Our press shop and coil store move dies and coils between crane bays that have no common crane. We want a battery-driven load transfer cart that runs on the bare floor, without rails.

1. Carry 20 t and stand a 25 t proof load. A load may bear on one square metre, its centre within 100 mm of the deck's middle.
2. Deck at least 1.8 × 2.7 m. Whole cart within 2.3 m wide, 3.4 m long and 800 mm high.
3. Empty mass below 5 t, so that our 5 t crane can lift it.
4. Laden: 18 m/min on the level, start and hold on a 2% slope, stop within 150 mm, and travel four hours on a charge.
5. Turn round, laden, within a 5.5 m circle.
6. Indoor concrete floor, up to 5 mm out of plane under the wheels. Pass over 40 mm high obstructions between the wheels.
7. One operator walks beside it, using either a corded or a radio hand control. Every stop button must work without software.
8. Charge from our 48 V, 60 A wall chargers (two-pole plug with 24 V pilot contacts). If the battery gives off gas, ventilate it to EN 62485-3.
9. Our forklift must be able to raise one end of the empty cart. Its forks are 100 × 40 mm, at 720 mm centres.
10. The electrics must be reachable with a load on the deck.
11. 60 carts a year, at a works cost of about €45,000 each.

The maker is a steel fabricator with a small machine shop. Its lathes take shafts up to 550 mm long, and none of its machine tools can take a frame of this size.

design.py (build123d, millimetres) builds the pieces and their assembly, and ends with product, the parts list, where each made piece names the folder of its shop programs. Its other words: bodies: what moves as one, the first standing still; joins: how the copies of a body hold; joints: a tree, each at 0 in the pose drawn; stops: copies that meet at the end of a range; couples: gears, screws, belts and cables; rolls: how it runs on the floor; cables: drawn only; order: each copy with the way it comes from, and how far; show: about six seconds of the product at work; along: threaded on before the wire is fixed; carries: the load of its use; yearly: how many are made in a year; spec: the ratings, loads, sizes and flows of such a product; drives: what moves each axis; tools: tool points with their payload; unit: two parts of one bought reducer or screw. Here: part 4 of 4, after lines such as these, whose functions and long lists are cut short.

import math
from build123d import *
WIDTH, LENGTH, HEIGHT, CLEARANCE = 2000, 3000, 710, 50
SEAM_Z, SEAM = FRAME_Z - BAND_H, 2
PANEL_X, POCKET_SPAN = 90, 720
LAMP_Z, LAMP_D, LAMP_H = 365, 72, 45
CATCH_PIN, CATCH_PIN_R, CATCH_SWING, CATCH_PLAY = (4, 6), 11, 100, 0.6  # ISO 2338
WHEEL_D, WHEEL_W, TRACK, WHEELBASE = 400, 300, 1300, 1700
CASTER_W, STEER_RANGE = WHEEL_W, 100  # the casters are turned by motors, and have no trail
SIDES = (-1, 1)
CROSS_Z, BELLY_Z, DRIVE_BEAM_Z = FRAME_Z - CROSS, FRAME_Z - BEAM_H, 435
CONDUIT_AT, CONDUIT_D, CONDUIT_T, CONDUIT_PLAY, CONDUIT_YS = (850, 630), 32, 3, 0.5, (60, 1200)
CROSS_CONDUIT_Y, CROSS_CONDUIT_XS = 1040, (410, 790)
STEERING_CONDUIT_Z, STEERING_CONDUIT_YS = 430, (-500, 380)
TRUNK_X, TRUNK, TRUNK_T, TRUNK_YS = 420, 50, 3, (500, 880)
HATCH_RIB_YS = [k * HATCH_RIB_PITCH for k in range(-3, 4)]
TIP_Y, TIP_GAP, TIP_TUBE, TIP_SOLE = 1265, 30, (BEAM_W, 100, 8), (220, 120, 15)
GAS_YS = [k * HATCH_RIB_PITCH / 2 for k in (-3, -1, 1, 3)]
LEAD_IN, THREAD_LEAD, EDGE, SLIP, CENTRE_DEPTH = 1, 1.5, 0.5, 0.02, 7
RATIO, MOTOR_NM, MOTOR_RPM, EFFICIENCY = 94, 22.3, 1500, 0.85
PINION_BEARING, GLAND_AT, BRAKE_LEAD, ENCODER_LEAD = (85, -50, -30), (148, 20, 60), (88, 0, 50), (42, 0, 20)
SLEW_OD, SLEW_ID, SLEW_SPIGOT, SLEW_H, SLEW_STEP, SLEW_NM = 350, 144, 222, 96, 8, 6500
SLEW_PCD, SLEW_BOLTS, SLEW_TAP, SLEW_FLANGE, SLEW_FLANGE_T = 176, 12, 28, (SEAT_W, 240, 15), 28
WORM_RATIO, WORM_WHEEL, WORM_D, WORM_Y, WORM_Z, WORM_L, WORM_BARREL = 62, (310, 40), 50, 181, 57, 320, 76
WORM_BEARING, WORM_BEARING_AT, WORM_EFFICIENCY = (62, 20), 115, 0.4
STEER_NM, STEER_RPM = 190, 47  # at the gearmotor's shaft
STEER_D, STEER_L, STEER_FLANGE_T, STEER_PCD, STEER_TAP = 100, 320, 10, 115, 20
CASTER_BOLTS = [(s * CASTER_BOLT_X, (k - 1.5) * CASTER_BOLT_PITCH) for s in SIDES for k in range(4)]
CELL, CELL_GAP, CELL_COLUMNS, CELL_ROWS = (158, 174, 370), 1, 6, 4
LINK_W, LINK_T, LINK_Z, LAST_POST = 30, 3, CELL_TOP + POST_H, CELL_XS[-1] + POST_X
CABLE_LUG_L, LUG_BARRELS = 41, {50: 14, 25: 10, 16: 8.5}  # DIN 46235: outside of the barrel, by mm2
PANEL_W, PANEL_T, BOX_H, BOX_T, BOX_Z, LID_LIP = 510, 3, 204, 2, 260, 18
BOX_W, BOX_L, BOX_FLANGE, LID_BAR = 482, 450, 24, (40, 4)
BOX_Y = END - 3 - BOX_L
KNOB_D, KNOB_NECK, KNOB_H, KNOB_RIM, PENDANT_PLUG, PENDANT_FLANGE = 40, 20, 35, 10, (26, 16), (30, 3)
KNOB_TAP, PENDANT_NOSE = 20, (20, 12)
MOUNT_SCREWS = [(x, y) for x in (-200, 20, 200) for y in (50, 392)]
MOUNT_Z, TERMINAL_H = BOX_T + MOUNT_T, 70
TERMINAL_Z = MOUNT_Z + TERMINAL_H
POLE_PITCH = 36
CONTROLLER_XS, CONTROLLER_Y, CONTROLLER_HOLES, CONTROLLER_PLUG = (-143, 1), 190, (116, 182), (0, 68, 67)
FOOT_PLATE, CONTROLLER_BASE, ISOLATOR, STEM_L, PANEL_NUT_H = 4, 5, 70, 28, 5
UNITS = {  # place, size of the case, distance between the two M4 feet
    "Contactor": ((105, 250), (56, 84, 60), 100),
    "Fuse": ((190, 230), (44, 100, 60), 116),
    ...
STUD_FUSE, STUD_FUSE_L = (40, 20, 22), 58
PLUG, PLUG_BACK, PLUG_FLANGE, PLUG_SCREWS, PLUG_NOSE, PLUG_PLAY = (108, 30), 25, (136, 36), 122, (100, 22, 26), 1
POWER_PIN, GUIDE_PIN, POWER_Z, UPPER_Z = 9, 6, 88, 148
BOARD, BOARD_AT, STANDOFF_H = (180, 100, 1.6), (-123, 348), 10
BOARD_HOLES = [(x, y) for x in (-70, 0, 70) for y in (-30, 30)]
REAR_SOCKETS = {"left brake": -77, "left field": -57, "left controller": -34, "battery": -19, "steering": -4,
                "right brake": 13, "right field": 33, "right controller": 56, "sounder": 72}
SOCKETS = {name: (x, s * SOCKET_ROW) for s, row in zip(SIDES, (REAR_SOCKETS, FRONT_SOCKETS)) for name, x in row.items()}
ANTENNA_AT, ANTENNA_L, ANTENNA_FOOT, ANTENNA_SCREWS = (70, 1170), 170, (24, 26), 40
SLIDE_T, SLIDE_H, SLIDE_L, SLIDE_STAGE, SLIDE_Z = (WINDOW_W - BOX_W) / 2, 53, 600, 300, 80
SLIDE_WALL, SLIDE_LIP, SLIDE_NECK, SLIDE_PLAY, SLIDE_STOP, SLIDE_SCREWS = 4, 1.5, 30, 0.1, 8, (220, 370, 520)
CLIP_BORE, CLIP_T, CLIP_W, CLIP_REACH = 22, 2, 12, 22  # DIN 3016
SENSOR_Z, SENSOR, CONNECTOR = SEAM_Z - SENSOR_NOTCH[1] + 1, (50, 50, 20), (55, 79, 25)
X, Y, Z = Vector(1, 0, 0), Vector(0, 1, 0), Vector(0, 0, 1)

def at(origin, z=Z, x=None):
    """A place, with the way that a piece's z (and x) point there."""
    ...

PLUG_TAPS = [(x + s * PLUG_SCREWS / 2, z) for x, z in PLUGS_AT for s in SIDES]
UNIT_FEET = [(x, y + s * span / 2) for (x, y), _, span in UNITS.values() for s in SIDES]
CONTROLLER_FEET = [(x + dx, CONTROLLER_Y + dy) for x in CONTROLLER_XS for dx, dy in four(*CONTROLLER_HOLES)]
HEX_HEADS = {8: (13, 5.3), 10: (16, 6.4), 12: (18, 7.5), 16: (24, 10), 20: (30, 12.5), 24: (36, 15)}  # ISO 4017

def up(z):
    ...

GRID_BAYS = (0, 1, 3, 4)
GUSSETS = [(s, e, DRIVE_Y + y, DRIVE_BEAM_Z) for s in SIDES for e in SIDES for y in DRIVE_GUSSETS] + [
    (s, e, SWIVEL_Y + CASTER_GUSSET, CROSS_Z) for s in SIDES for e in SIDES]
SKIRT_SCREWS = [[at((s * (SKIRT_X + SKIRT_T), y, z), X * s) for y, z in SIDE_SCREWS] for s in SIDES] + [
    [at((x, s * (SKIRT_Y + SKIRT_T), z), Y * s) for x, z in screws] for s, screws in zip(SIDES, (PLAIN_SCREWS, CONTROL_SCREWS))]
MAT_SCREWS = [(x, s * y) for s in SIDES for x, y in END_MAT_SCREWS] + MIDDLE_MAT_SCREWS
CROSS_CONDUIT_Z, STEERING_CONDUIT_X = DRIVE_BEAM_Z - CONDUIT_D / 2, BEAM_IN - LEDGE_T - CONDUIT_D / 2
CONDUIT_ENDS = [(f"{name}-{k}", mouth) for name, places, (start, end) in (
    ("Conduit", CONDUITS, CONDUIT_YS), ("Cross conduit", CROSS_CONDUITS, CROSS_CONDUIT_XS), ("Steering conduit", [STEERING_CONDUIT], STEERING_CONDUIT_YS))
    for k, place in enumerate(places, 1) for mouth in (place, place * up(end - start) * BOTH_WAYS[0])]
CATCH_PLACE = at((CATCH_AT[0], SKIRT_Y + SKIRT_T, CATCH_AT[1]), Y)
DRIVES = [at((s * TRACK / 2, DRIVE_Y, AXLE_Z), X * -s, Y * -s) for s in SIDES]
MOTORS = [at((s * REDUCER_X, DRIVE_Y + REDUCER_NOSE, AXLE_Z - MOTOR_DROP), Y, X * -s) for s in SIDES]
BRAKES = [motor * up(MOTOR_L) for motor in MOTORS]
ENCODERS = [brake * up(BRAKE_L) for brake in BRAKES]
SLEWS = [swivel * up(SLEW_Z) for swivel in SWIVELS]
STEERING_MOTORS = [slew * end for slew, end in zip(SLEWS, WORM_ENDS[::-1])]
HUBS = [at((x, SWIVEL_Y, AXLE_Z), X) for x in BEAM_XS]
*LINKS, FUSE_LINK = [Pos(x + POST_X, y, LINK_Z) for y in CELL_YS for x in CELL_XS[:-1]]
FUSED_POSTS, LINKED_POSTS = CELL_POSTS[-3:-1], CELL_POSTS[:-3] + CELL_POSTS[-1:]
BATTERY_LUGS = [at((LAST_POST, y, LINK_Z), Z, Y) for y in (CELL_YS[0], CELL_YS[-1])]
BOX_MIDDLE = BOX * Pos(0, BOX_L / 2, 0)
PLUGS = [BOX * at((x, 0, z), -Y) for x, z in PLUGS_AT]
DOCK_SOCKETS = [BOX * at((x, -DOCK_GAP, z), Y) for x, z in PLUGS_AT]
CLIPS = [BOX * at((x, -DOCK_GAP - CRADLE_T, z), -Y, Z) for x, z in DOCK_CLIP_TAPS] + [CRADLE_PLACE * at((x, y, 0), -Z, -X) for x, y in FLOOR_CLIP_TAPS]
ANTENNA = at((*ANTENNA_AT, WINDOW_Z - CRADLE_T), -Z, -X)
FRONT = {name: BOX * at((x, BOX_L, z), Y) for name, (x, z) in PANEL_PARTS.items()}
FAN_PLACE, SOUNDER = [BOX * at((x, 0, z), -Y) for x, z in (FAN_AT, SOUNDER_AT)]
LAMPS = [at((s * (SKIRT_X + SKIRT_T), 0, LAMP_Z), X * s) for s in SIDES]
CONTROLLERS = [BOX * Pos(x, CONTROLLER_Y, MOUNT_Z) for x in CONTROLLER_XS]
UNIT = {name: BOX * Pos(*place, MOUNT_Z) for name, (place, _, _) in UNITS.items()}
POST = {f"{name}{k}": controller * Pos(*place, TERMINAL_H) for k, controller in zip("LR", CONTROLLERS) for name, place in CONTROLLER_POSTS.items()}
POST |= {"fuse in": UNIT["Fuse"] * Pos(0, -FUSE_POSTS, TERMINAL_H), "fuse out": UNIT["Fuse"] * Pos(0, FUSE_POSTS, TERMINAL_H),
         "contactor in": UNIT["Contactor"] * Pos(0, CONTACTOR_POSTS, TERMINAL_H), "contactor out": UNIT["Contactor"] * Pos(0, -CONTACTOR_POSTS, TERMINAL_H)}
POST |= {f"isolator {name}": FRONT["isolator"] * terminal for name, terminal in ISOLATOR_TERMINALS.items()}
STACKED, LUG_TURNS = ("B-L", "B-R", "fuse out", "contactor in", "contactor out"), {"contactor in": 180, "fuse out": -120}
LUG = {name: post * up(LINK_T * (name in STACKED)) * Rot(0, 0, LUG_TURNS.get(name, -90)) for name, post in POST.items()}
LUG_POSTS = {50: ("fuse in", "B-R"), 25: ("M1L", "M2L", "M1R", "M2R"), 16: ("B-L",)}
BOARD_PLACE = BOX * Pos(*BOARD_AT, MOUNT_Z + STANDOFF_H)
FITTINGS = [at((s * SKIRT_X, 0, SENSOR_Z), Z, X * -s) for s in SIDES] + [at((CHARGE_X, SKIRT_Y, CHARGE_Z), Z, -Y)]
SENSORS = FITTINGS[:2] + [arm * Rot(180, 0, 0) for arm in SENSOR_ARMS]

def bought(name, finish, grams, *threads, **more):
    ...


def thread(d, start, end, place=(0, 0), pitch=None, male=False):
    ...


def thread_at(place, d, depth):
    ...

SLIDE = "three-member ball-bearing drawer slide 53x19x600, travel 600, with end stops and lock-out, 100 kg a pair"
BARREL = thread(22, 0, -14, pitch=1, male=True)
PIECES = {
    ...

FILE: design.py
    "Battery meter": bought("battery meter 48 V, 52 round", "black plastic", 90, thread(52, 0, -14, pitch=1.5, male=True)),
    "Meter ring": bought("knurled meter ring M52x1.5", "black plastic", 6, thread(52, 0, PANEL_NUT_H, pitch=1.5)),
    "Stop button": bought("emergency stop button 22, two break contacts 24 V 3 A", "#e03038 plastic", 60, BARREL),
    "Selector": bought("selector switch 22, pendant - radio, one contact 24 V 3 A", "black plastic", 40, BARREL),
    "Pendant socket": bought("circular socket 22, nineteen poles", "chrome", 45, BARREL, thread(PENDANT_NOSE[0], PENDANT_FLANGE[1], PENDANT_NOSE[1], pitch=1, male=True)),
    "Bridging plug": bought("bridging plug for the circular socket, with coupling nut M20x1", "chrome", 25,
                            thread(PENDANT_NOSE[0], PENDANT_FLANGE[1], PENDANT_NOSE[1] + PLUG_PLAY, pitch=1)),
    "Pull knob": bought("conical pull knob 40, steel bush M10", "black plastic", 45, thread(10, 0, KNOB_TAP)),
    "Antenna": bought("rubber whip antenna 433 MHz, flange foot, with coaxial lead", "black plastic", 40),
    "Sounder": bought("panel sounder 24 V 2 W", "black plastic", 50, BARREL),
    "Side lamp": bought("LED warning lamp 24 V 2 W, with plug-in lead", "#d0201c plastic", 110, BARREL),
    "Panel nut": bought("panel nut M22x1", "zinc steel", 10, thread(22, 0, PANEL_NUT_H, pitch=1)),
    "Sensor": bought("diffuse photoelectric sensor 24 V 1 W, IP66, flat fan of 90 deg, range adjustable to 2 m, with plug-in lead", "black plastic", 60),
    "Charging connector": bought("two-pole battery connector 175 A with pilot contacts", "#7a2c22 plastic", 140),
    "Power plug": bought("drawer connector, plug half, three low-force poles 250 A, 13 N each", "dark grey plastic", 260),
    "Power socket": bought("drawer connector, floating finger-safe socket half, three low-force poles 250 A, 13 N each", "dark grey plastic", 280),
    "Signal plug": bought("drawer connector, plug half, 42 poles 5 A, 0.4 N each, one of them coaxial", "dark grey plastic", 120),
    "Signal socket": bought("drawer connector, floating socket half, 42 poles 5 A, six of them break first, one coaxial", "dark grey plastic", 130),
    "Fan": bought("filter fan 80x80, 24 V 4 W, 50 m3/h, mat under a clip-on grille", "black plastic", 130),
    "Slide rail": bought(SLIDE, "zinc steel", 1500, *[thread_at(at((SLIDE_T, 0, z), X), 6, SLIDE_WALL) for z in SLIDE_SCREWS], material="steel"),
    "Slide middle": bought(SLIDE, "zinc steel", 900, material="steel"),
    "Slide runner": bought(SLIDE, "zinc steel", 1200, *[thread_at(at((0, 0, z), -X), 6, 2 * SLIDE_WALL) for z in SLIDE_SCREWS], material="steel"),
    "Cable clip": bought("lined cable clip DIN 3016, 22 x 12", "zinc steel", 12, material="steel"),
    "Conduit bush": bought("open push-in bush for tube 32 x 3", "black rubber", 4, material="rubber EPDM"),
    "Trunk bush": bought("open push-in bush for square tube 50 x 3", "black rubber", 8, material="rubber EPDM"),
    "Standoff": bought("hexagon spacer M3x10, male-female", "brass", 2, thread(3, 0, -5, male=True), thread(3, STANDOFF_H, STANDOFF_H - 7)),
    **{name: {"bought": size, "finish": "zinc steel"} for name, size in {
        "Housing bolt": "ISO4017 M24x80", "Housing washer": "ISO7089 M24", "Cover screw": "ISO4762 M10x30", "End bolt": "ISO4017 M20x50",
        "Motor screw": "ISO4762 M12x35", "Brake screw": "ISO4762 M6x80", "Encoder screw": "ISO4762 M4x10", "Arm bolt": "ISO4017 M16x40",
        "Torque bolt": "ISO4017 M20x150", "Torque nut": "ISO7040 M20", "Caster bolt": "ISO4762 M20x50", "Steering screw": "ISO4762 M8x25",
        "Worm cover screw": "ISO4762 M8x25", "Torque washer": "ISO7089 M20", "Knob bolt": "ISO4017 M10x20", "Antenna screw": "ISO7380 M4x8",
        "Inner ring screw": "ISO4762 M14x35", "Keeper bolt": "ISO4017 M12x40", "Tray bolt": "ISO4017 M10x16", "Clamp bolt": "ISO4017 M10x25",
        "Clinch nut": "CLINCH M4", "Small screw": "ISO7380 M4x8", "Lid screw": "ISO7380 M4x10", "Wave washer": "DIN137 M8", "Fuse bolt": "ISO4017 M10x20",
        "Unit screw": "ISO7380 M4x10", "Plate screw": "ISO7380 M4x10", "Flange screw": "ISO7380 M4x10", "Clip screw": "ISO7380 M4x6",
        "Slide screw": "ISO7380 M6x8", "Fan screw": "ISO4762 M4x35", "Dowel": "ISO2338 16x40", "Catch pin": "ISO2338 4x6",
        "Controller screw": "ISO4762 M6x12", "Terminal bolt": "ISO4017 M8x16", "Board screw": "ISO4762 M3x6", "Skirt screw": "ISO7380 M6x10",
        "Set screw": "ISO4026 M4x6", "Sensor screw": "ISO4762 M4x25", "Connector screw": "ISO4762 M4x30", "Hatch screw": "ISO10642 M10x25", "Mat screw": "ISO10642 M8x30"}.items()},
}


# ======== Joins and order of assembly

JOINS = []


def copies(piece, first, last=None):
    return [f"{piece}-{n}" for n in range(first, (last or first) + 1)]


def batch(piece, k, size):
    """The k-th set of so many copies."""
    return copies(piece, (k - 1) * size + 1, k * size)


def each(k, *pieces):
    return [f"{piece}-{k}" for piece in pieces]


def put(names, way=None, travel=0):
    return {"put": [names] if isinstance(names, str) else names, **({"from": list(way), "travel": travel} if way else {})}


def put_along(names, *moves):
    return {**put(names), "path": [list(move) for move in moves]}


def fix(how, name, others, way, travel):
    """Puts one copy, and joins it to those that are there."""
    JOINS.extend([name, other, how] for other in others)
    return put(name, way, travel)


def weld(name, others, way, travel=400):
    """MAG fillet welds; flush seams are bevelled butt welds."""
    return fix("weld", name, others, way, travel)


def group(name, steps, way=None, travel=0):
    return [{"group": name, "steps": steps}, put("@" + name, way, travel)]


def beam_steps(k):
    webs, flanges = batch("Beam web", k, 2), each(k, "Top flange", "Bottom flange")
    return [put(webs[0]), *[weld(flange, webs[:1], X) for flange in flanges],
            *[weld(rib, [webs[0], *flanges], X) for rib in batch("Belly rib", k, 2) + each(k, "Drive rib", "Caster rib")],
            weld(webs[1], flanges, X)]

def frame_steps():
    cross, inner_webs, outer_webs = copies("Cross beam", 1, 6), copies("Beam web", 2, 3), ["Beam web-1", "Beam web-4"]
    steps = group("left beam", beam_steps(1)) + [weld(beam, inner_webs[:1], X) for beam in cross] + group("right beam", beam_steps(2), X, 400)
    JOINS.extend([beam, inner_webs[1], "weld"] for beam in cross)
    steps += [weld(strip, cross[bay:bay + 2], Z) for n, bay in enumerate(GRID_BAYS, 1) for strip in batch("Grid strip", n, 2)]
    for k, s in enumerate(SIDES, 1):
        brackets = batch("Outrigger", k, 5) + batch("Lifting lug", k, 2)
        steps += [weld(seat, [f"Bottom flange-{k}", *batch("Beam web", k, 2)], -Z) for seat in each(k, "Caster seat", "Drive seat")]
        JOINS.extend([f"Caster seat-{k}", stiffener, "weld"] for stiffener in (cross[1], brackets[5]))
        steps += [weld(pad, [f"Drive seat-{k}"], -Z) for pad in batch("Housing pad", k, 2)]
        steps += [weld(lug, [cross[4]], -Z) for lug in batch("Torque lug", k, 2)]
        steps += [weld(f"Battery ledge-{k}", [inner_webs[k - 1]], -Z)]
        steps += [weld(tube, batch("Beam web", k, 2), X * s) for tube in batch("Gas tube", k, len(GAS_YS))]
        for foot, sole in zip(each(k, "Plain foot", "Control foot"), batch("Foot sole", k, 2)):
            steps += [weld(foot, [f"Bottom flange-{k}", *batch("Beam web", k, 2)], -Z), weld(sole, [foot], -Z)]
        steps += [weld(f"Gusset-{n}", [f"Beam web-{2 * k - (e < 0)}", f"{'Drive' if y > 0 else 'Caster'} seat-{k}"], X * e, 250)
                  for n, (side, e, y, _) in enumerate(GUSSETS, 1) if side == s]
        steps += [weld(bracket, [outer_webs[k - 1]], X * s) for bracket in brackets]
        steps += [weld(tube, held_by, Y * e, 1400) for tube, held_by, e in zip(batch("Conduit", k, 2), (brackets[:2], brackets[3:5]), SIDES)]
        steps += [weld(f"Cross conduit-{k}", [f"Bottom flange-{k}"], -Z),
                  weld(f"Side sill-{k}", brackets[:5], X * s), weld(f"Side band-{k}", [*brackets, f"Side sill-{k}"], X * s)]
    steps += [weld("Steering conduit-1", ["Battery ledge-2"], -Z), put_along("Trunk-1", X * -100, Z * -400)]
    JOINS.extend(["Trunk-1", beam, "weld"] for beam in cross[3:5])
    for k, s in enumerate(SIDES, 1):
        steps += [weld(f"End band-{k}", inner_webs + outer_webs, Y * s), weld(f"End sill-{k}", [f"End band-{k}"], -Z),
                  *[weld(arm, [f"End sill-{k}"], -Z) for arm in batch("Sensor arm", k, 2)]]
        for stay, pocket in zip(batch("Pocket stay", k, 2), batch("Fork pocket", k, 2)):
            steps += [weld(stay, [cross[1 - k]], -Z), weld(pocket, [f"End band-{k}", stay], -Z)]
    cradle = [put("Cradle-1"), weld("Dock plate-1", ["Cradle-1"], -Y)]
    JOINS.append(["Cradle-1", "End sill-2", "weld"])
    steps += [*group("cradle", cradle, -Z, 400), *[weld(strap, ["Cradle-1", cross[5]], -Z) for strap in copies("Cradle strap", 1, 2)]]
    posts = copies("Corner post", 1, 4)
    steps += [weld(post, [f"Side band-{n // 2 + 1}", f"End band-{n % 2 + 1}"], -Z, 700) for n, post in enumerate(posts)]
    for k in (1, 2):
        steps += [weld(f"End deck-{k}", [f"End band-{k}", *copies("Side band", 1, 2), *batch("Cross beam", k, 3), *batch("Grid strip", k, 4),
                                         *inner_webs, *outer_webs, *posts[k - 1::2]], Z),
                  weld(f"Side deck-{k}", [f"Side band-{k}", f"Top flange-{k}", outer_webs[k - 1]], Z)]
    for rail, band, ends, uprights, way in (
            ("Side rail-1", "Side band-1", posts[:2], copies("Hanger", 1, 4), -Z), ("Side rail-2", "Side band-2", posts[2:], copies("Hanger", 5, 8), -Z),
            ("End rail-1", "End band-1", posts[0::2], copies("Hanger", 9, 11), -Z),
            ("End rail-2", "End band-2", posts[1::2], copies("Hanger", 12, 13) + copies("Jamb", 1, 2), -Z)):
        steps += [*[weld(upright, [band], way, 500) for upright in uprights], weld(rail, ends + uprights, way)]
    return steps


def harness_steps():
    """What carries the cables and ends them on the frame."""
    return [*[fix("press", f"Trunk bush-{k}", ["Trunk-1"], Y * e, 25) for k, e in enumerate(SIDES, 1)],
            *[fix("press", f"Conduit bush-{k}", [tube], -Plane(mouth).z_dir, 25) for k, (tube, mouth) in enumerate(CONDUIT_ENDS, 1)],
            put([*copies("Power socket", 1, 3), "Signal socket-1"], Y, 550), put(batch("Flange screw", 2, len(PLUG_TAPS)), Y, 550),
            *[put(batch(piece, k, 2), way, 50) for k, way in enumerate((-Y, -Z), 1) for piece in ("Cable clip", "Clip screw")],
            put("Antenna-1", -Z, 250), put(copies("Antenna screw", 1, 2), -Z, 250),
            *[put_along(batch("Sensor", k, 2), Z * -100, Y * e * 200) for k, e in enumerate(SIDES, 2)],
            put(copies("Sensor screw", 5, 12), -Z, 300)]


def gearmotor_steps(k, inboard):
    arm = [put(f"Torque arm-{k}"), fix("press", f"Torque bush-{k}", [f"Torque arm-{k}"], X, 60)]
    return [put(each(k, "Reducer case", "Reducer output", "Reducer input")),
            put(each(k, "Motor frame", "Motor armature"), Y, 100), put(batch("Motor screw", k, 4), Y, 450),
            put(each(k, "Brake magnet", "Brake disc"), Y, 150), put(batch("Brake screw", k, 3), Y, 150),
            put(each(k, "Encoder case", "Encoder hub"), Y, 60), put(batch("Encoder screw", k, 2), Y, 60), put(f"Set screw-{k}", inboard, 160),
            *group(f"torque arm {k}", arm, inboard, 100), put(batch("Arm bolt", k, 4), inboard, 100)]


def drive_steps(k, inboard):
    axle, core, stub = each(k, "Drive axle", "Drive core", "Axle stub")
    JOINS.append([core, axle, "press"])
    steps = [put(axle), put(each(k, "Wheel key", "Reducer key"), Z, 40),
             *group(f"drive wheel {k}", [put(core), fix("press", f"Tyre-{k}", [core], X, 350)], -inboard, 400),
             fix("press", stub, [core], -inboard, 150)]
    for n, way, journal in ((2 * k - 1, -inboard, stub), (2 * k, inboard, axle)):
        housing = f"Bearing housing-{n}"
        JOINS.append([f"Roller bearing inner-{n}", journal, "press"])
        fitted = [put(housing), fix("press", f"Housing seal-{n}", [housing], way, 80), put(f"Grease nipple-{n + 2}", Z.cross(way), 100),
                  fix("press", f"Dowel-{n}", [housing], Z, 40)]
        steps += [*group(f"housing {n}", fitted, way, 350),
                  put(each(n, "Roller bearing inner", "Roller bearing outer"), way, 350), put(f"Drive locknut-{n}", way, 300)]
    cover = [put(f"Open cover-{k}"), fix("press", f"Cover seal-{k}", [f"Open cover-{k}"], -inboard, 50)]
    return steps + [put(f"Blind cover-{k}", -inboard, 50), put(batch("Cover screw", 2 * k - 1, 4), -inboard, 60),
                    *group(f"cover {k}", cover, inboard, 300), put(batch("Cover screw", 2 * k, 4), inboard, 300),
                    *group(f"gearmotor {k}", gearmotor_steps(k, inboard), inboard, 350),
                    put(f"End washer-{k}", inboard, 100), put(f"End bolt-{k}", inboard, 120)]


def caster_steps(k, inboard):
    crown, core, legs = f"Fork crown-{k}", f"Caster core-{k}", batch("Fork leg", k, 2)
    wheel = [put(core), fix("press", f"Caster tyre-{k}", [core], X, 300)]
    for n, way in ((2 * k - 1, -X), (2 * k, X)):
        JOINS.append([f"Bearing cup-{n}", core, "press"])
        wheel += [put(each(n, "Bearing cup", "Bearing cone"), way, 80), fix("press", f"Hub seal-{n}", [core], way, 40)]
    fork = [put(crown), *[weld(leg, [crown], -Z) for leg in legs], *[weld(brace, [crown, *legs], Y * e) for brace, e in zip(batch("Fork brace", k, 2), SIDES)]]
    gear = [put(each(k, "Slewing ring outer", "Slewing ring inner", "Steering worm")),
            *[fix("press", dowel, [f"Slewing ring outer-{k}"], Z, 40) for dowel in batch("Dowel", k + 2, 2)],
            put(each(k, "Steering motor", "Steering shaft"), inboard, 150), put(batch("Steering screw", k, 4), inboard, 370),
            put(f"Worm gasket-{k}", -inboard, 120), put(f"Worm cover-{k}", -inboard, 120), put(batch("Worm cover screw", k, 4), -inboard, 120)]
    # Steered square, the finished caster leaves its eight bolts free for a straight key, and comes off as one
    return [*group(f"steering gear {k}", gear, -Z, 550), put(batch("Caster bolt", k, len(CASTER_BOLTS)), -Z, 550),
            *group(f"fork {k}", fork, -Z, 450), put(batch("Inner ring screw", k, SLEW_BOLTS), -Z, 450),
            *group(f"caster wheel {k}", wheel, -Z, 400),
            put(f"Caster axle-{k}", -X, 450), put(f"Grease nipple-{k}", -X, 30), put(f"Keeper-{k}", -X, 60), put(batch("Keeper bolt", k, 8), -X, 60),
            put(f"Axle sleeve-{k}", X, 100), put(f"Caster locknut-{k}", X, 40)]


def running_gear_steps(k, inboard):
    return [*group(f"drive {k}", drive_steps(k, inboard), -Z, 550),
            put(batch("Housing washer", k, 4), -Z, 350), put(batch("Housing bolt", k, 4), -Z, 420),
            *[put_along(copy, inboard * 160, Z * -500) for copy in (f"Torque washer-{2 * k}", f"Torque bolt-{k}")],
            *[put_along(copy, inboard * -50, Y * -320, Z * -500) for copy in (f"Torque washer-{2 * k - 1}", f"Torque nut-{k}")],
            *caster_steps(k, inboard)]


def battery_steps():
    tray, ends = "Battery tray-1", copies("Tray end", 1, 2)
    welded = [put(tray), *[weld(end, [tray], Z) for end in ends], *[weld(f"Tray runner-{k}", [tray], -Z) for k in (1, 2)]]
    walls = [tray] * 4 + ends[:1] * 3 + ends[1:] * 3
    lined = [*group("tray", welded), *[fix("glue", f"Tray liner-{k}", [wall], Z, 400) for k, wall in enumerate(walls, 1)]]
    steps = [*group("lined tray", lined, Z, 700), put(copies("Tray bolt", 1, 4), Z, 260),
             *[put(batch("Cell", row + 1, CELL_COLUMNS), Z, 620) for row in range(CELL_ROWS)]]
    for k in (1, 2):
        steps += group(f"clamp {k}", [put(f"Cell clamp-{k}"), fix("glue", f"Clamp pad-{k}", [f"Cell clamp-{k}"], -Z, 30)], Z, 260)
    return steps + [put(copies("Clamp bolt", 1, 4), Z, 260)]


def link_steps():
    return [put(copies("Cell link", 1, len(LINKS)) + copies("Row link", 1, CELL_ROWS - 1), Z, 240),
            put(copies("Battery lug", 1, 2), Z, 240), put(copies("Post bolt", 1, len(LINKED_POSTS)), Z, 240),
            put("Battery fuse-1", Z, 240), put(copies("Fuse bolt", 1, 2), Z, 240)]


def box_steps():
    body, panel, out = "Box body-1", "Control panel-1", Z * 220
    shell = [put(body), weld(panel, [body], Y), weld("Lid bar-1", [body, panel], Z), weld("Box back-1", [body], -Y)]
    steps = group("box shell", shell)
    for k, s in enumerate(SIDES, 1):
        JOINS.append([f"Clinch nut-{k}", body, "press"])
        steps += [put_along(f"Clinch nut-{k}", Z * -20, X * -s * 60, out),
                  put(each(k, "Slide rail", "Slide middle", "Slide runner"), X * s, 40), put_along(batch("Slide screw", k, len(SLIDE_SCREWS)), X * -s * 60, out)]
    return steps + [
        put("Mounting plate-1", Z, 220), put(copies("Plate screw", 1, len(MOUNT_SCREWS)), -Z, 20),
        put_along("Isolator-1", Y * -80, X * -30, out), put(batch("Small screw", 4, 2), Y, 50), put("Isolator knob-1", Y, 30),
        put(each(1, "Battery meter", "Stop button", "Selector", "Pendant socket"), Y, 100),
        put_along(["Meter ring-1", *copies("Panel nut", 1, 3)], Y * -42, out), put("Bridging plug-1", Y, 100),
        put_along("Knob bolt-1", Y * -70, out), put("Pull knob-1", Y, 100),
        put([*copies("Power plug", 1, 3), *each(1, "Signal plug", "Fan", "Sounder")], -Y, 200),
        put(batch("Flange screw", 1, len(PLUG_TAPS)) + copies("Fan screw", 1, 4), -Y, 200), put_along("Panel nut-4", Y * 40, out),
        put(copies("Motor controller", 1, 2), Z, 220), put(copies("Controller screw", 1, 8), Z, 220),
        put(each(1, *UNITS), Z, 220), put(copies("Unit screw", 1, len(UNIT_FEET)), Z, 220),
        put(copies("Standoff", 1, 6), Z, 220), put("Logic board-1", Z, 220), put(copies("Board screw", 1, 6), Z, 220),
        put([*each(1, "Plus bar", "Minus bar"), *copies("Isolator link", 1, 2)], Z, 150),
        put([*copies("Cable lug", 1, 2), *copies("Motor lug", 1, 4), *each(1, "Return lug", "Charge fuse", "Control fuse", "Steering fuse")], Z, 150),
        put(copies("Terminal bolt", 1, len(POST)), Z, 150),
        put("Lid gasket-1", Z, 20), put("Box lid-1", Z, 40), put(copies("Lid screw", 1, 4), Z, 20)]


def cover_steps():
    def fitting(k, inward, piece, screws):
        return [put(f"Bracket-{k}", inward, 40), put(batch("Small screw", k, 2), -inward, 20), put(piece, inward, 100), put(screws, Z, 200)]

    steps = []
    for k, s in enumerate(SIDES, 1):
        steps += group(f"side skirt {k}", [put(f"Side skirt-{k}"), *fitting(k, X * -s, f"Sensor-{k}", batch("Sensor screw", k, 2)),
                                           put(f"Side lamp-{k}", X * s, 50), put(f"Panel nut-{k + 4}", X * -s, 90)], X * s, 120)
    steps += [put("Plain skirt-1", -Y, 40),
              *group("control skirt", [put("Control skirt-1"), *fitting(3, -Y, "Charging connector-1", copies("Connector screw", 1, 2))], Y, 200)]
    first = 1
    for places, way in zip(SKIRT_SCREWS, (-X, X, -Y, Y)):
        steps.append(put(copies("Skirt screw", first, first + len(places) - 1), way, 90))
        first += len(places)
    hatch = [put("Hatch-1"), *[weld(rib, ["Hatch-1"], -Z) for rib in copies("Hatch rib", 1, len(HATCH_RIB_YS))]]
    catch = [put("Catch-1"), fix("press", "Catch pin-1", ["Catch-1"], -Y, 20)]
    return steps + [put("Catch shim-1", Y, 90), *group("catch", catch, Y, 90), put("Wave washer-1", Y, 90), put("Catch screw-1", Y, 90),
                    *group("hatch", hatch, Z, 150), put(copies("Hatch screw", 1, 4), Z, 50),
                    put([*copies("End mat", 1, 2), "Middle mat-1"], Z, 50), put(copies("Mat screw", 1, len(MAT_SCREWS)), Z, 50)]


# Screws in tapped steel or iron are set with medium threadlocker, all but those of the box's lid; no join stands for it
ORDER = [*group("welded frame", frame_steps()), *harness_steps(), *running_gear_steps(1, X), *running_gear_steps(2, -X),
         *group("control box", box_steps(), Y, 650),
         *[put_along(batch("Slide screw", k, len(SLIDE_SCREWS)), X * s * 50, Y * 500) for k, s in enumerate(SIDES, 3)],
         *battery_steps(), *link_steps(), *cover_steps()]


# ======== Cables

# Every cable of the frame ends at a socket on the dock plate, so none moves with the drawer and none has slack
BATTERY_CABLE, MOTOR_CABLE, CHARGE_CABLE, STEERING_CABLE = 13, 10, 8, 7  # 50, 25, 16 and 10 mm2
LEAD, WIRE = 5, 3  # up to five cores of 0.5 mm2; in the box one core of 1.5 mm2, or a thin signal lead
BEND = 3.4
BATTERY_Y, MOTOR_Y, CHARGE_Y, STEERING_Y, LEAD_Y = 938, 945, 949, 958, 966  # where each kind runs across, behind the dock plate
LANES = {"charge minus": (-4.2, 0), "charge plus": (4.2, 0), "side": (-2.7, 6.6), "far": (2.7, 6.6), "near": (-2.7, -6.6), "pilot": (2.7, -6.6)}


def spot(place, x=0, y=0, z=0):
    return (place * Pos(x, y, z)).position


def carrier(point):
    in_box = abs(point.X - PANEL_X) < BOX_W / 2 and point.Y > BOX_Y - PANEL_T and point.Z > BOX_Z
    return "drawer" if in_box else "frame"


def cable(d, colour, *corners):
    """A cable along straight runs, each corner rounded to BEND diameters."""
    points = [Vector(p) for p in corners]
    ways = [(b - a).normalized() for a, b in zip(points, points[1:])]
    through = [(points[0], ways[0])]
    for point, a, b in zip(points[1:], ways, ways[1:]):
        back = BEND * d * math.tan(math.radians(a.get_angle(b)) / 2)
        through += [(point - a * back, a), (point + b * back, b)] if back > 0.01 else [(point, a)]
    through.append((points[-1], ways[-1]))
    return {"d": d, "finish": f"{colour} rubber", "through": [[carrier(p), list(p), list(way)] for p, way in through]}


def run(start, *moves):
    """Corners from start; each move gives the coordinates that change."""
    points = [Vector(start)]
    for move in moves:
        points.append(Vector(*(move.get(axis, was) for axis, was in zip("xyz", points[-1]))))
    return points


def barrel(lug, section):
    return spot(lug, CABLE_LUG_L, 0, LUG_BARRELS[section] / 2 + 0.5)


def fused(post):
    return spot(LUG[post], STUD_FUSE_L, 0, POWER_Z - TERMINAL_Z - LINK_T)


POLES = ("M1L", "B-L", "M2L", "M1R", "B-R", "M2R", "steering", "charge", "fuse in")
PLUG_POLE, DOCK_POLE = [{name: spot(halves[k // 3], (k % 3 - 1) * POLE_PITCH, 0, -PLUG_BACK) for k, name in enumerate(POLES)} for halves in (PLUGS, DOCK_SOCKETS)]
CLIP_EYES = [spot(clip, CLIP_REACH, 0, CLIP_BORE / 2 + CLIP_T + EDGE) for clip in CLIPS]
TRUNK_Z = CROSS_Z - TRUNK / 2


def outboard(k, lane):
    """Moves from behind the dock plate, through its clip on one side and the cross conduit there."""
    s, eye, (y, z) = SIDES[k], CLIP_EYES[k], LANES[lane]
    return (dict(z=eye.Z + z), dict(x=eye.X - s * 20, y=eye.Y + y), dict(x=eye.X + s * 55),
            dict(x=s * (CROSS_CONDUIT_XS[0] - 20), y=CROSS_CONDUIT_Y + y, z=CROSS_CONDUIT_Z + z))


def battery_cables():
    minus, plus = [barrel(lug, 50) for lug in BATTERY_LUGS]
    return [cable(BATTERY_CABLE, colour, *run(lug, dict(y=lug.Y + 25), dict(x=TRUNK_X - 10, y=lug.Y + 100, z=TRUNK_Z + rise), dict(y=BATTERY_Y),
                                              dict(x=pole.X), dict(z=pole.Z)), pole)
            for colour, lug, pole, rise in (("red", plus, DOCK_POLE["fuse in"], -10), ("black", minus, DOCK_POLE["B-R"], 8))]


def motor_cables():
    cables = []
    for side, s, motor in zip("LR", SIDES, MOTORS):
        for post, e in (("M1", 1), ("M2", -1)):
            pole, gland = DOCK_POLE[post + side], spot(motor, GLAND_AT[0], -e * GLAND_AT[1], GLAND_AT[2])
            cables.append(cable(MOTOR_CABLE, "orange", *run(pole, dict(y=MOTOR_Y), dict(x=s * 70 - e * 20, z=gland.Z), dict(y=gland.Y)), gland))
    return cables


def charge_cables():
    minus, plus = [spot(FITTINGS[2], 8 + CONNECTOR[1], s * 14, CONNECTOR[2] / 2) for s in SIDES]
    return [cable(CHARGE_CABLE, colour, *run(pole, dict(y=CHARGE_Y), *outboard(0, lane), dict(x=end.X), dict(y=end.Y - 60, z=end.Z)), end)
            for colour, pole, lane, end in (("black", DOCK_POLE["B-L"] - X * 4, "charge minus", minus), ("red", DOCK_POLE["charge"], "charge plus", plus))]


def signal_pin(column, row):
    return spot(DOCK_SOCKETS[3], 12 * column, -7 * row, -PLUG_BACK)


def steering_cables():
    """Supply and bus run through the trunk and the steering conduit to the right motor, and on to the left one."""
    left, right = [spot(motor, z=STEER_L) for motor in STEERING_MOTORS]
    start, end = STEERING_CONDUIT_YS
    cables = []
    for d, colour, pole, y, level in ((STEERING_CABLE, "red", DOCK_POLE["steering"], STEERING_Y, -1), (LEAD, "grey", signal_pin(0, 1), LEAD_Y, 0),
                                      (STEERING_CABLE, "black", DOCK_POLE["B-L"] + X * 4, STEERING_Y, 1)):
        inlet, outlet, last = [rear + Vector(0, 18 * e, 15 * level) for rear, e in ((right, 1), (right, -1), (left, -1))]
        cables += [cable(d, colour, *run(pole, dict(y=y), dict(z=TRUNK_Z + 7 * level), dict(x=TRUNK_X + 10), dict(y=TRUNK_YS[0] - 25),
                                         dict(x=STEERING_CONDUIT_X, y=end + 25, z=STEERING_CONDUIT_Z + 7 * level), dict(y=start - 25),
                                         dict(x=inlet.X - 50, y=inlet.Y + 100, z=inlet.Z), dict(y=inlet.Y)), inlet),
                   cable(d, colour, outlet, last)]
    return cables


def field_leads():
    def lead(pin, end, *moves):
        return cable(LEAD, "grey", *run(pin, dict(y=LEAD_Y), *moves), end)

    cables = []
    for k, s in enumerate(SIDES):
        for column, end in ((1, spot(ENCODERS[k], *ENCODER_LEAD)), (2, spot(BRAKES[k], *BRAKE_LEAD))):
            cables.append(lead(signal_pin(s * column, -1), end, dict(x=3 * s, z=CLIP_EYES[2].Z + 9 - 6 * column), dict(y=end.Y), dict(x=end.X - s * 40, z=end.Z)))
        side, far, near = [spot(sensor, 8 + SENSOR[1], 0, SENSOR[2] / 2) for sensor in SENSORS[k::2]]
        lamp, (x, z), (inner, outer) = spot(LAMPS[k], z=-STEM_L), CONDUIT_AT, CONDUIT_YS
        cables += [  # one lead serves the side's sensor and, through a tee plug there, its lamp
            lead(signal_pin(3 * s, 1), side, *outboard(k, "side"), dict(x=s * (x + 4)), dict(y=outer + 30, z=SEAM_Z), dict(z=z),
                 dict(y=inner - 30), dict(z=CROSS_Z - 30), dict(y=0, z=side.Z)),
            cable(LEAD, "grey", *run(side - Z * LEAD, dict(x=side.X - s * 40), dict(z=lamp.Z)), lamp),
            lead(signal_pin(2 * s, 1), far, *outboard(k, "far"), dict(x=s * (x - 4)), dict(y=outer + 30, z=SEAM_Z), dict(z=z),
                 dict(y=-outer - 30), dict(x=s * (x - 50), y=far.Y + 90, z=SEAM_Z), dict(x=far.X, y=far.Y + 40, z=far.Z)),
            lead(signal_pin(4 * s, -1), near, *outboard(k, "near"), dict(x=s * (CROSS_CONDUIT_XS[1] + 28)), dict(y=TIP_Y + 65),
                 dict(x=near.X, y=near.Y - 40, z=near.Z))]
    pilot = spot(FITTINGS[2], 8 + CONNECTOR[1], 0, CONNECTOR[2] / 2)
    foot, link = spot(ANTENNA, ANTENNA_FOOT[0] / 2, 0, ANTENNA_FOOT[1] / 2), [signal_pin(3 * s, -1) for s in SIDES]
    return cables + [lead(signal_pin(-1, 1), pilot, *outboard(0, "pilot"), dict(x=pilot.X), dict(y=pilot.Y - 60, z=pilot.Z)),
                     cable(WIRE, "black", *run(signal_pin(1, 1), dict(y=LEAD_Y - LEAD), dict(x=8, z=foot.Z), dict(y=foot.Y)), foot),
                     cable(WIRE, "yellow", *run(link[0], dict(y=LEAD_Y + LEAD), dict(x=link[1].X)), link[1])]  # closes the stop loop through the dock


def box_cables():
    cables = [cable(d, "orange" if post[0] == "M" else "black" if "-" in post else "red", barrel(LUG[post], section), PLUG_POLE[post])
              for (section, posts), d in zip(LUG_POSTS.items(), (BATTERY_CABLE, MOTOR_CABLE, CHARGE_CABLE)) for post in posts]
    rear, front = [spot(UNIT["Charge relay"], 0, s * UNITS["Charge relay"][1][1] / 2, POWER_Z - MOUNT_Z) for s in SIDES]
    return cables + [cable(CHARGE_CABLE, "red", fused("fuse out"), front), cable(CHARGE_CABLE, "red", rear, PLUG_POLE["charge"]),
                     cable(STEERING_CABLE, "red", fused("contactor out"), PLUG_POLE["steering"])]


def socket(name):
    return spot(BOARD_PLACE, *SOCKETS[name], BOARD[2])


def box_wires():
    def top(name, x=0, y=0):
        return spot(UNIT[name], x, y, UNITS[name][1][2])

    def head(post):
        return spot(POST[post], z=LINK_T * (1 + (post in STACKED)) + HEX_HEADS[8][1])

    def stem(name, x=0, z=0):
        return spot(FRONT[name], x, -z, -STEM_L)

    def bridge(a, b, height, colour="blue"):
        return cable(WIRE, colour, *run(a, dict(z=BOX_Z + height), dict(x=b.X, y=b.Y)), b)

    def cores(a, b, height, *colours):
        shifts = [Z.cross(b - a).normalized() * WIRE * (k - (len(colours) - 1) / 2) for k in range(len(colours))]
        return [bridge(a + shift, b + shift, height, colour) for shift, colour in zip(shifts, colours)]

    def from_panel(start, end, height, colour="blue"):
        return cable(WIRE, colour, *run(start, dict(y=start.Y - 12), dict(z=BOX_Z + height), dict(x=end.X, y=end.Y)), end)

    def along_panel(a, b, depth):
        return cable(WIRE, "yellow", *run(a, dict(y=a.Y - depth), dict(x=b.X, z=b.Z)), b)

    def to_back(d, name, end):
        return cable(d, "grey", *run(socket(name), dict(z=end.Z), dict(x=end.X, y=end.Y + 40)), end)

    def to_signal_plug(start, x, colour):
        end = spot(PLUGS[3], x, 8, -PLUG_BACK)
        return cable(WIRE, colour, *run(start, dict(z=end.Z), dict(x=end.X, y=end.Y + 40)), end)

    def guard(x, y):
        return top("Battery guard", x, y)

    plugs = [spot(controller, *CONTROLLER_PLUG) for controller in CONTROLLERS]
    field = [name for name in REAR_SOCKETS if "controller" not in name and name not in ("sounder", "battery")]
    inlet, loop_back = guard(-14, -18), spot(PLUGS[3], 8, 8, -PLUG_BACK)
    stop_loop = [  # each lead holds both channels
        to_signal_plug(top("Safety relay", 0, -20), -8, "yellow"),
        cable(WIRE, "yellow", *run(stem("stop", 5), dict(y=stem("stop").Y - 12), dict(z=loop_back.Z), dict(x=loop_back.X, y=loop_back.Y + 40)), loop_back),
        along_panel(stem("stop", -5, -6), stem("pendant", 0, -6), 30), from_panel(stem("pendant", 0, 2), top("Safety relay", 12, 20), 130, "yellow"),
        from_panel(stem("pendant", 6), top("Receiver", -10, 20), 142, "yellow"), bridge(top("Receiver", -10, 8), top("Safety relay", 12, 8), 84, "yellow")]
    resets = [from_panel(stem("pendant", -3, 6), top("Safety relay", -12, 20), 136), bridge(top("Receiver", -10, 30), top("Safety relay", 12, 30), 84)]
    return [
        cable(WIRE, "red", *run(fused("contactor in"), dict(x=fused("contactor in").X - 14), dict(z=BOX_Z + 114), dict(x=inlet.X, y=inlet.Y)), inlet),
        *cores(guard(4, -18), top("Converter", -10, 30), 128, "red", "black"), bridge(head("B-R"), top("Converter", -22, 30), 116, "black"),
        *[bridge(guard(-14, y), plug + X * 12, height, "red") for plug, y, height in zip(plugs, (0, -8), (124, 119))],
        *cores(guard(0, 12), socket("battery"), 108, "red", "black"),
        *cores(socket("supply"), top("Converter", -20, -20), 166, "red", "black"),
        *cores(socket("contactor"), top("Contactor", -20, 0), 134, "red", "blue"),
        *cores(top("Contactor", 22, 0), top("Safety relay", 12, -8), 140, "yellow", "yellow"),
        *[to_signal_plug(top("Charge relay", 0, y), x, colour) for y, x, colour in ((-12, 24, "red"), (-20, 40, "black"))],
        *cores(socket("pilot"), top("Charge relay"), 174, "red", "black"),
        *cores(socket("safety"), top("Safety relay", -12, -20), 84, "blue", "red", "black"),
        *cores(socket("radio"), top("Receiver", 0, -25), 74, "black", "blue"), from_panel(stem("pendant", 3, 6), top("Receiver", 0, 30), 148, "red"),
        *[bridge(socket(f"{side} controller"), plug, 100) for side, plug in zip(("left", "right"), plugs)],
        *[to_back(LEAD, name, spot(PLUGS[3], 16 * k - 40, 0, -PLUG_BACK)) for k, name in enumerate(field)],
        to_back(WIRE, "sounder", spot(SOUNDER, 0, 6, -STEM_L)), to_back(WIRE, "fan", spot(FAN_PLACE, 0, 8)),
        *stop_loop, *resets,
        *[from_panel(stem("selector", 4 * s, 5), socket("selector") + X * s * WIRE / 2, 151 + WIRE * (s + 1)) for s in SIDES],
        from_panel(stem("pendant", -6), socket("pendant"), 124),
        from_panel(stem("meter", 8), top("Converter", 24, 15), 146), from_panel(stem("meter", -8), top("Converter", -22, 15), 146),
        to_signal_plug(top("Receiver", 12, 20), 16, "black")]


# ======== The product

BODIES, JOINTS = {"frame": []}, []
for k, side in enumerate(("left", "right"), 1):
    BODIES[f"{side} wheel"] = each(k, "Drive core", "Tyre", "Drive axle", "Axle stub", "Wheel key", "Reducer key",
                                   "Reducer output", "End washer", "End bolt") + batch("Roller bearing inner", k, 2) + batch("Drive locknut", k, 2)
    BODIES[f"{side} rotor"] = each(k, "Motor armature", "Reducer input", "Brake disc", "Encoder hub", "Set screw")
    BODIES[f"{side} fork"] = [*each(k, "Fork crown", "Slewing ring inner", "Caster axle", "Axle sleeve", "Caster locknut", "Keeper", "Grease nipple"),
                              *batch("Fork leg", k, 2), *batch("Fork brace", k, 2), *batch("Bearing cone", k, 2), *batch("Keeper bolt", k, 8),
                              *batch("Inner ring screw", k, SLEW_BOLTS)]
    BODIES[f"{side} slide"] = each(k, "Slide middle")
    BODIES[f"{side} worm"] = each(k, "Steering worm", "Steering shaft")
    BODIES[f"{side} caster"] = [f"Caster core-{k}", f"Caster tyre-{k}", *batch("Bearing cup", k, 2), *batch("Hub seal", k, 2)]
    JOINTS += [{"name": f"{side} {name}", "type": "hinge", "on": on, "moves": f"{side} {moves}", "at": list(place.position), "axis": list(axis),
                **({"range": [-STEER_RANGE, STEER_RANGE]} if name == "swivel" else {})}
               for name, on, moves, place, axis in (
                   ("wheel", "frame", "wheel", DRIVES[k - 1], X), ("rotor", "frame", "rotor", MOTORS[k - 1], Y),
                   ("swivel", "frame", "fork", SLEWS[k - 1] * up(WORM_Z), Z), ("worm", "frame", "worm", STEERING_MOTORS[k - 1], X),
                   ("caster", f"{side} fork", "caster", HUBS[k - 1], X))]

DRAWER_COUNTS = {"Clinch nut": 2, "Lid screw": 4, "Unit screw": len(UNIT_FEET), "Plate screw": len(MOUNT_SCREWS), "Motor controller": 2,
                 "Controller screw": len(CONTROLLER_FEET), "Isolator link": 2, "Cable lug": 2, "Motor lug": 4, "Terminal bolt": len(POST),
                 "Standoff": len(BOARD_HOLES), "Board screw": len(BOARD_HOLES), "Panel nut": 4, "Power plug": 3, "Flange screw": len(PLUG_TAPS),
                 "Fan screw": 4, "Slide runner": 2, "Slide screw": 2 * len(SLIDE_SCREWS)}
BODIES["drawer"] = [*each(1, "Box body", "Mounting plate", "Control panel", "Box back", "Lid bar", "Lid gasket", "Box lid", *UNITS, "Plus bar", "Minus bar",
                          "Return lug", "Charge fuse", "Control fuse", "Steering fuse", "Logic board", "Isolator", "Isolator knob", "Battery meter",
                          "Meter ring", "Stop button", "Selector", "Pendant socket", "Bridging plug", "Pull knob", "Knob bolt", "Sounder", "Fan", "Signal plug"),
                    *batch("Small screw", 4, 2), *[copy for piece, count in DRAWER_COUNTS.items() for copy in copies(piece, 1, count)]]
BODIES["catch"] = each(1, "Catch", "Catch pin")

# The catch lies shut on its stop by its own weight, and is lifted past upright to open
# Drawing the box out unplugs it: all that is under its lid is then dead, and the battery ends at a shrouded socket
# Both stages together bring it out 600, and the fan's filter then stands 117 clear of the hull
STAGES = [("frame", "left slide"), ("frame", "right slide"), ("left slide", "drawer")]
JOINTS += [{"name": "catch", "type": "hinge", "on": "frame", "moves": "catch", "at": list(CATCH_PLACE.position), "axis": list(-Y),
            "range": [0, CATCH_SWING], "holds_by": ["Wave washer-1", "Catch-1"]},
           *[{"name": name, "type": "slide", "on": on, "moves": name, "at": list(spot(BOX_MIDDLE, z=SLIDE_Z)), "axis": list(Y),
              "range": [0, SLIDE_STAGE], "after": {"catch": CATCH_SWING, **{earlier: SLIDE_STAGE for _, earlier in STAGES[:k]}}}
             for k, (on, name) in enumerate(STAGES)]]

PAYLOAD_KG, WHEEL_NM = 20000, round(MOTOR_NM * RATIO * EFFICIENCY, -1)
SWIVEL_NM, SPOT_TURN = round(STEER_NM * WORM_RATIO * WORM_EFFICIENCY), round(math.degrees(math.atan2(WHEELBASE, TRACK / 2)))

product = {
    "name": "20 t trackless battery transfer cart",
    "yearly": 60,
    "pieces": PIECES,
    "bodies": BODIES,
    "joins": JOINS,
    "joints": JOINTS,
    "stops": [*[{"joint": f"{side} slide", "at": end, "between": each(k, "Slide middle", "Slide rail")}
                for k, side in enumerate(("left", "right"), 1) for end in (0, SLIDE_STAGE)],
              *[{"joint": "drawer", "at": end, "between": ["Slide runner-1", "Slide middle-1"]} for end in (0, SLIDE_STAGE)],
              *[{"joint": "catch", "at": end, "between": ["Catch pin-1", "Control skirt-1"]} for end in (0, CATCH_SWING)]],
    "couples": [{"follows": f"{side} {fast}", "drive": f"{side} {slow}", "ratio": ratio, "between": each(k, *pair), "unit": True}
                for k, side in enumerate(("left", "right"), 1) for fast, slow, ratio, pair in (
                    ("rotor", "wheel", RATIO, ("Reducer input", "Reducer output")), ("worm", "swivel", WORM_RATIO, ("Steering worm", "Slewing ring inner")))],

    # With 20 t aboard a drive wheel needs 590 Nm on the level and 1300 starting up a 2% slope
    # At a floor friction of 0.6 (0.85) the half minute of a spot turn takes 1950 (2300) Nm at each drive wheel
    "drives": [{"joint": f"{side} wheel", "by": each(k, "Motor frame", "Motor armature"), "rated": WHEEL_NM, "peak": 1.5 * WHEEL_NM,
                "speed": round(6 * MOTOR_RPM / RATIO), "brake": True} for k, side in enumerate(("left", "right"), 1)]
    + [{"joint": f"{side} swivel", "by": each(k, "Steering motor", "Steering shaft"), "rated": SWIVEL_NM, "peak": SLEW_NM,
        "speed": round(6 * STEER_RPM / WORM_RATIO)} for k, side in enumerate(("left", "right"), 1)],
    # Both casters are steered so that their axles meet on the drive axle's line, and the wheel speeds follow; to reverse they stay as they are
    "rolls": {"along": [0, -1, 0], "wheels": [["left wheel", "Tyre-1"], ["right wheel", "Tyre-2"], ["left caster", "Caster tyre-1"], ["right caster", "Caster tyre-2"]]},
    # Load chart, for 9.6 t a tyre on a floor 5 out of plane: 20 t spread over the deck, or with its centre from y = -480 to +215;
    #   each 100 to one side takes 130 off both ends; 13.5 t may stand anywhere on the centre line between the axles
    "tools": [{"on": "Middle mat-1", "at": [0, 0, HEIGHT], "payload_kg": PAYLOAD_KG}],
    "carries": [{"on": ["End mat-1", "Middle mat-1", "End mat-2"], "newtons": 9.81 * PAYLOAD_KG}],
    # Rails
    #   48 V, 170 A (260 A peak): 24 cells with a fuse of 315 A among them - drawer connector - fuse 250 A - isolator - contactor - plus bar -
    #     controllers - minus bar - drawer connector - cells; 50 mm2 and bars 30 x 3
    #   48 V, 48 A (72 A peak) steering: plus bar - fuse 63 A - both steering motors - minus bar; 10 mm2
    #   48 V, 60 A charge: connector - charge relay - fuse 80 A - the battery's side of the isolator, and back by the minus bar; 16 mm2
    #     The charger's own 24 V closes the relay through the pilot contacts, so a flat or switched-off cart charges, and the poles are dead without it
    #   48 V, 4 A control: isolator - fuse 10 A - battery guard - converter, meter and the controllers' key inputs, which precharge the plus bar; 1.5 mm2
    #     The board reads this rail, and warns and slows the cart from 44 V; at 42 V the guard cuts it off
    #   24 V, 1 A: converter - fuse 2 A on the board - sensors, encoders, steering logic, fan, alarms; pendant or receiver by a further fuse of 250 mA
    #   24 V safe, 4 A: converter - fuse 5 A on the board - safety relay; it alone feeds the contactor coil, both brakes and all four drives' enables
    #   5 V, 60 mA: regulator on the board - microcontroller and bus driver; it stays in the box
    #   No rail is joined to the frame, and the charger with its mains stays off the cart
    # Loads and inputs
    #   traction motors, 85 A (130 A peak): one 200 A controller each, two cables of 25 mm2; speed and direction come from the board
    #   steering motors, 24 A (36 A peak): each has its own driver and absolute encoder, on one RS-485 lead from the board
    #   brakes, 1.7 A each, contactor coil, 0.5 A, lamps and sounder: a transistor on the board, and a lead to a keyed socket
    #   contactor: closed only when both controllers report the plus bar charged; its mirror contact must be shut for the safety relay to reset
    #   encoders, two obstacle sensors at each end and one at each side, the pendant's keys and speed knob, receiver: 24 V inputs of the board
    #   selector: tells the board which hand control to obey, and nothing else; the charger's pilot, read by an optocoupler, forbids travel
    #   stop loop, two channels: safety relay - the drawer's short pins - stop button - pendant socket - hand control - safety relay
    #     The pendant's plug leads it through the pendant's stop; the bridging plug, in its place, powers the receiver and leads it through that one's contacts
    #     No switch bridges a stop; any break, or an empty socket, drops contactor, enables and brakes without software
    #   reset: a start key of its own on each hand control, wired to the safety relay by two poles of the socket and by the receiver's start contact
    "cables": battery_cables() + motor_cables() + charge_cables() + steering_cables() + field_leads() + box_cables() + box_wires(),
    "order": ORDER,
    "show": [
        {"move": {"roll": 700}, "seconds": 2.2},
        {"move": {"left swivel": SPOT_TURN, "right swivel": -SPOT_TURN}, "seconds": 1.2},
        {"move": {"left swivel": 0, "right swivel": 0}, "seconds": 1.2},
        {"move": {"roll": 0}, "seconds": 2.2}],
    "spec": {"size": [WIDTH + 2 * (LAMP_H - 1), None, HEIGHT], "grams": 4200000, "volts": 48, "watts": 7000,
             "loads": [{"on": "Middle mat-1", "newtons": 9.81 * PAYLOAD_KG, "way": list(-Z)}]},
}
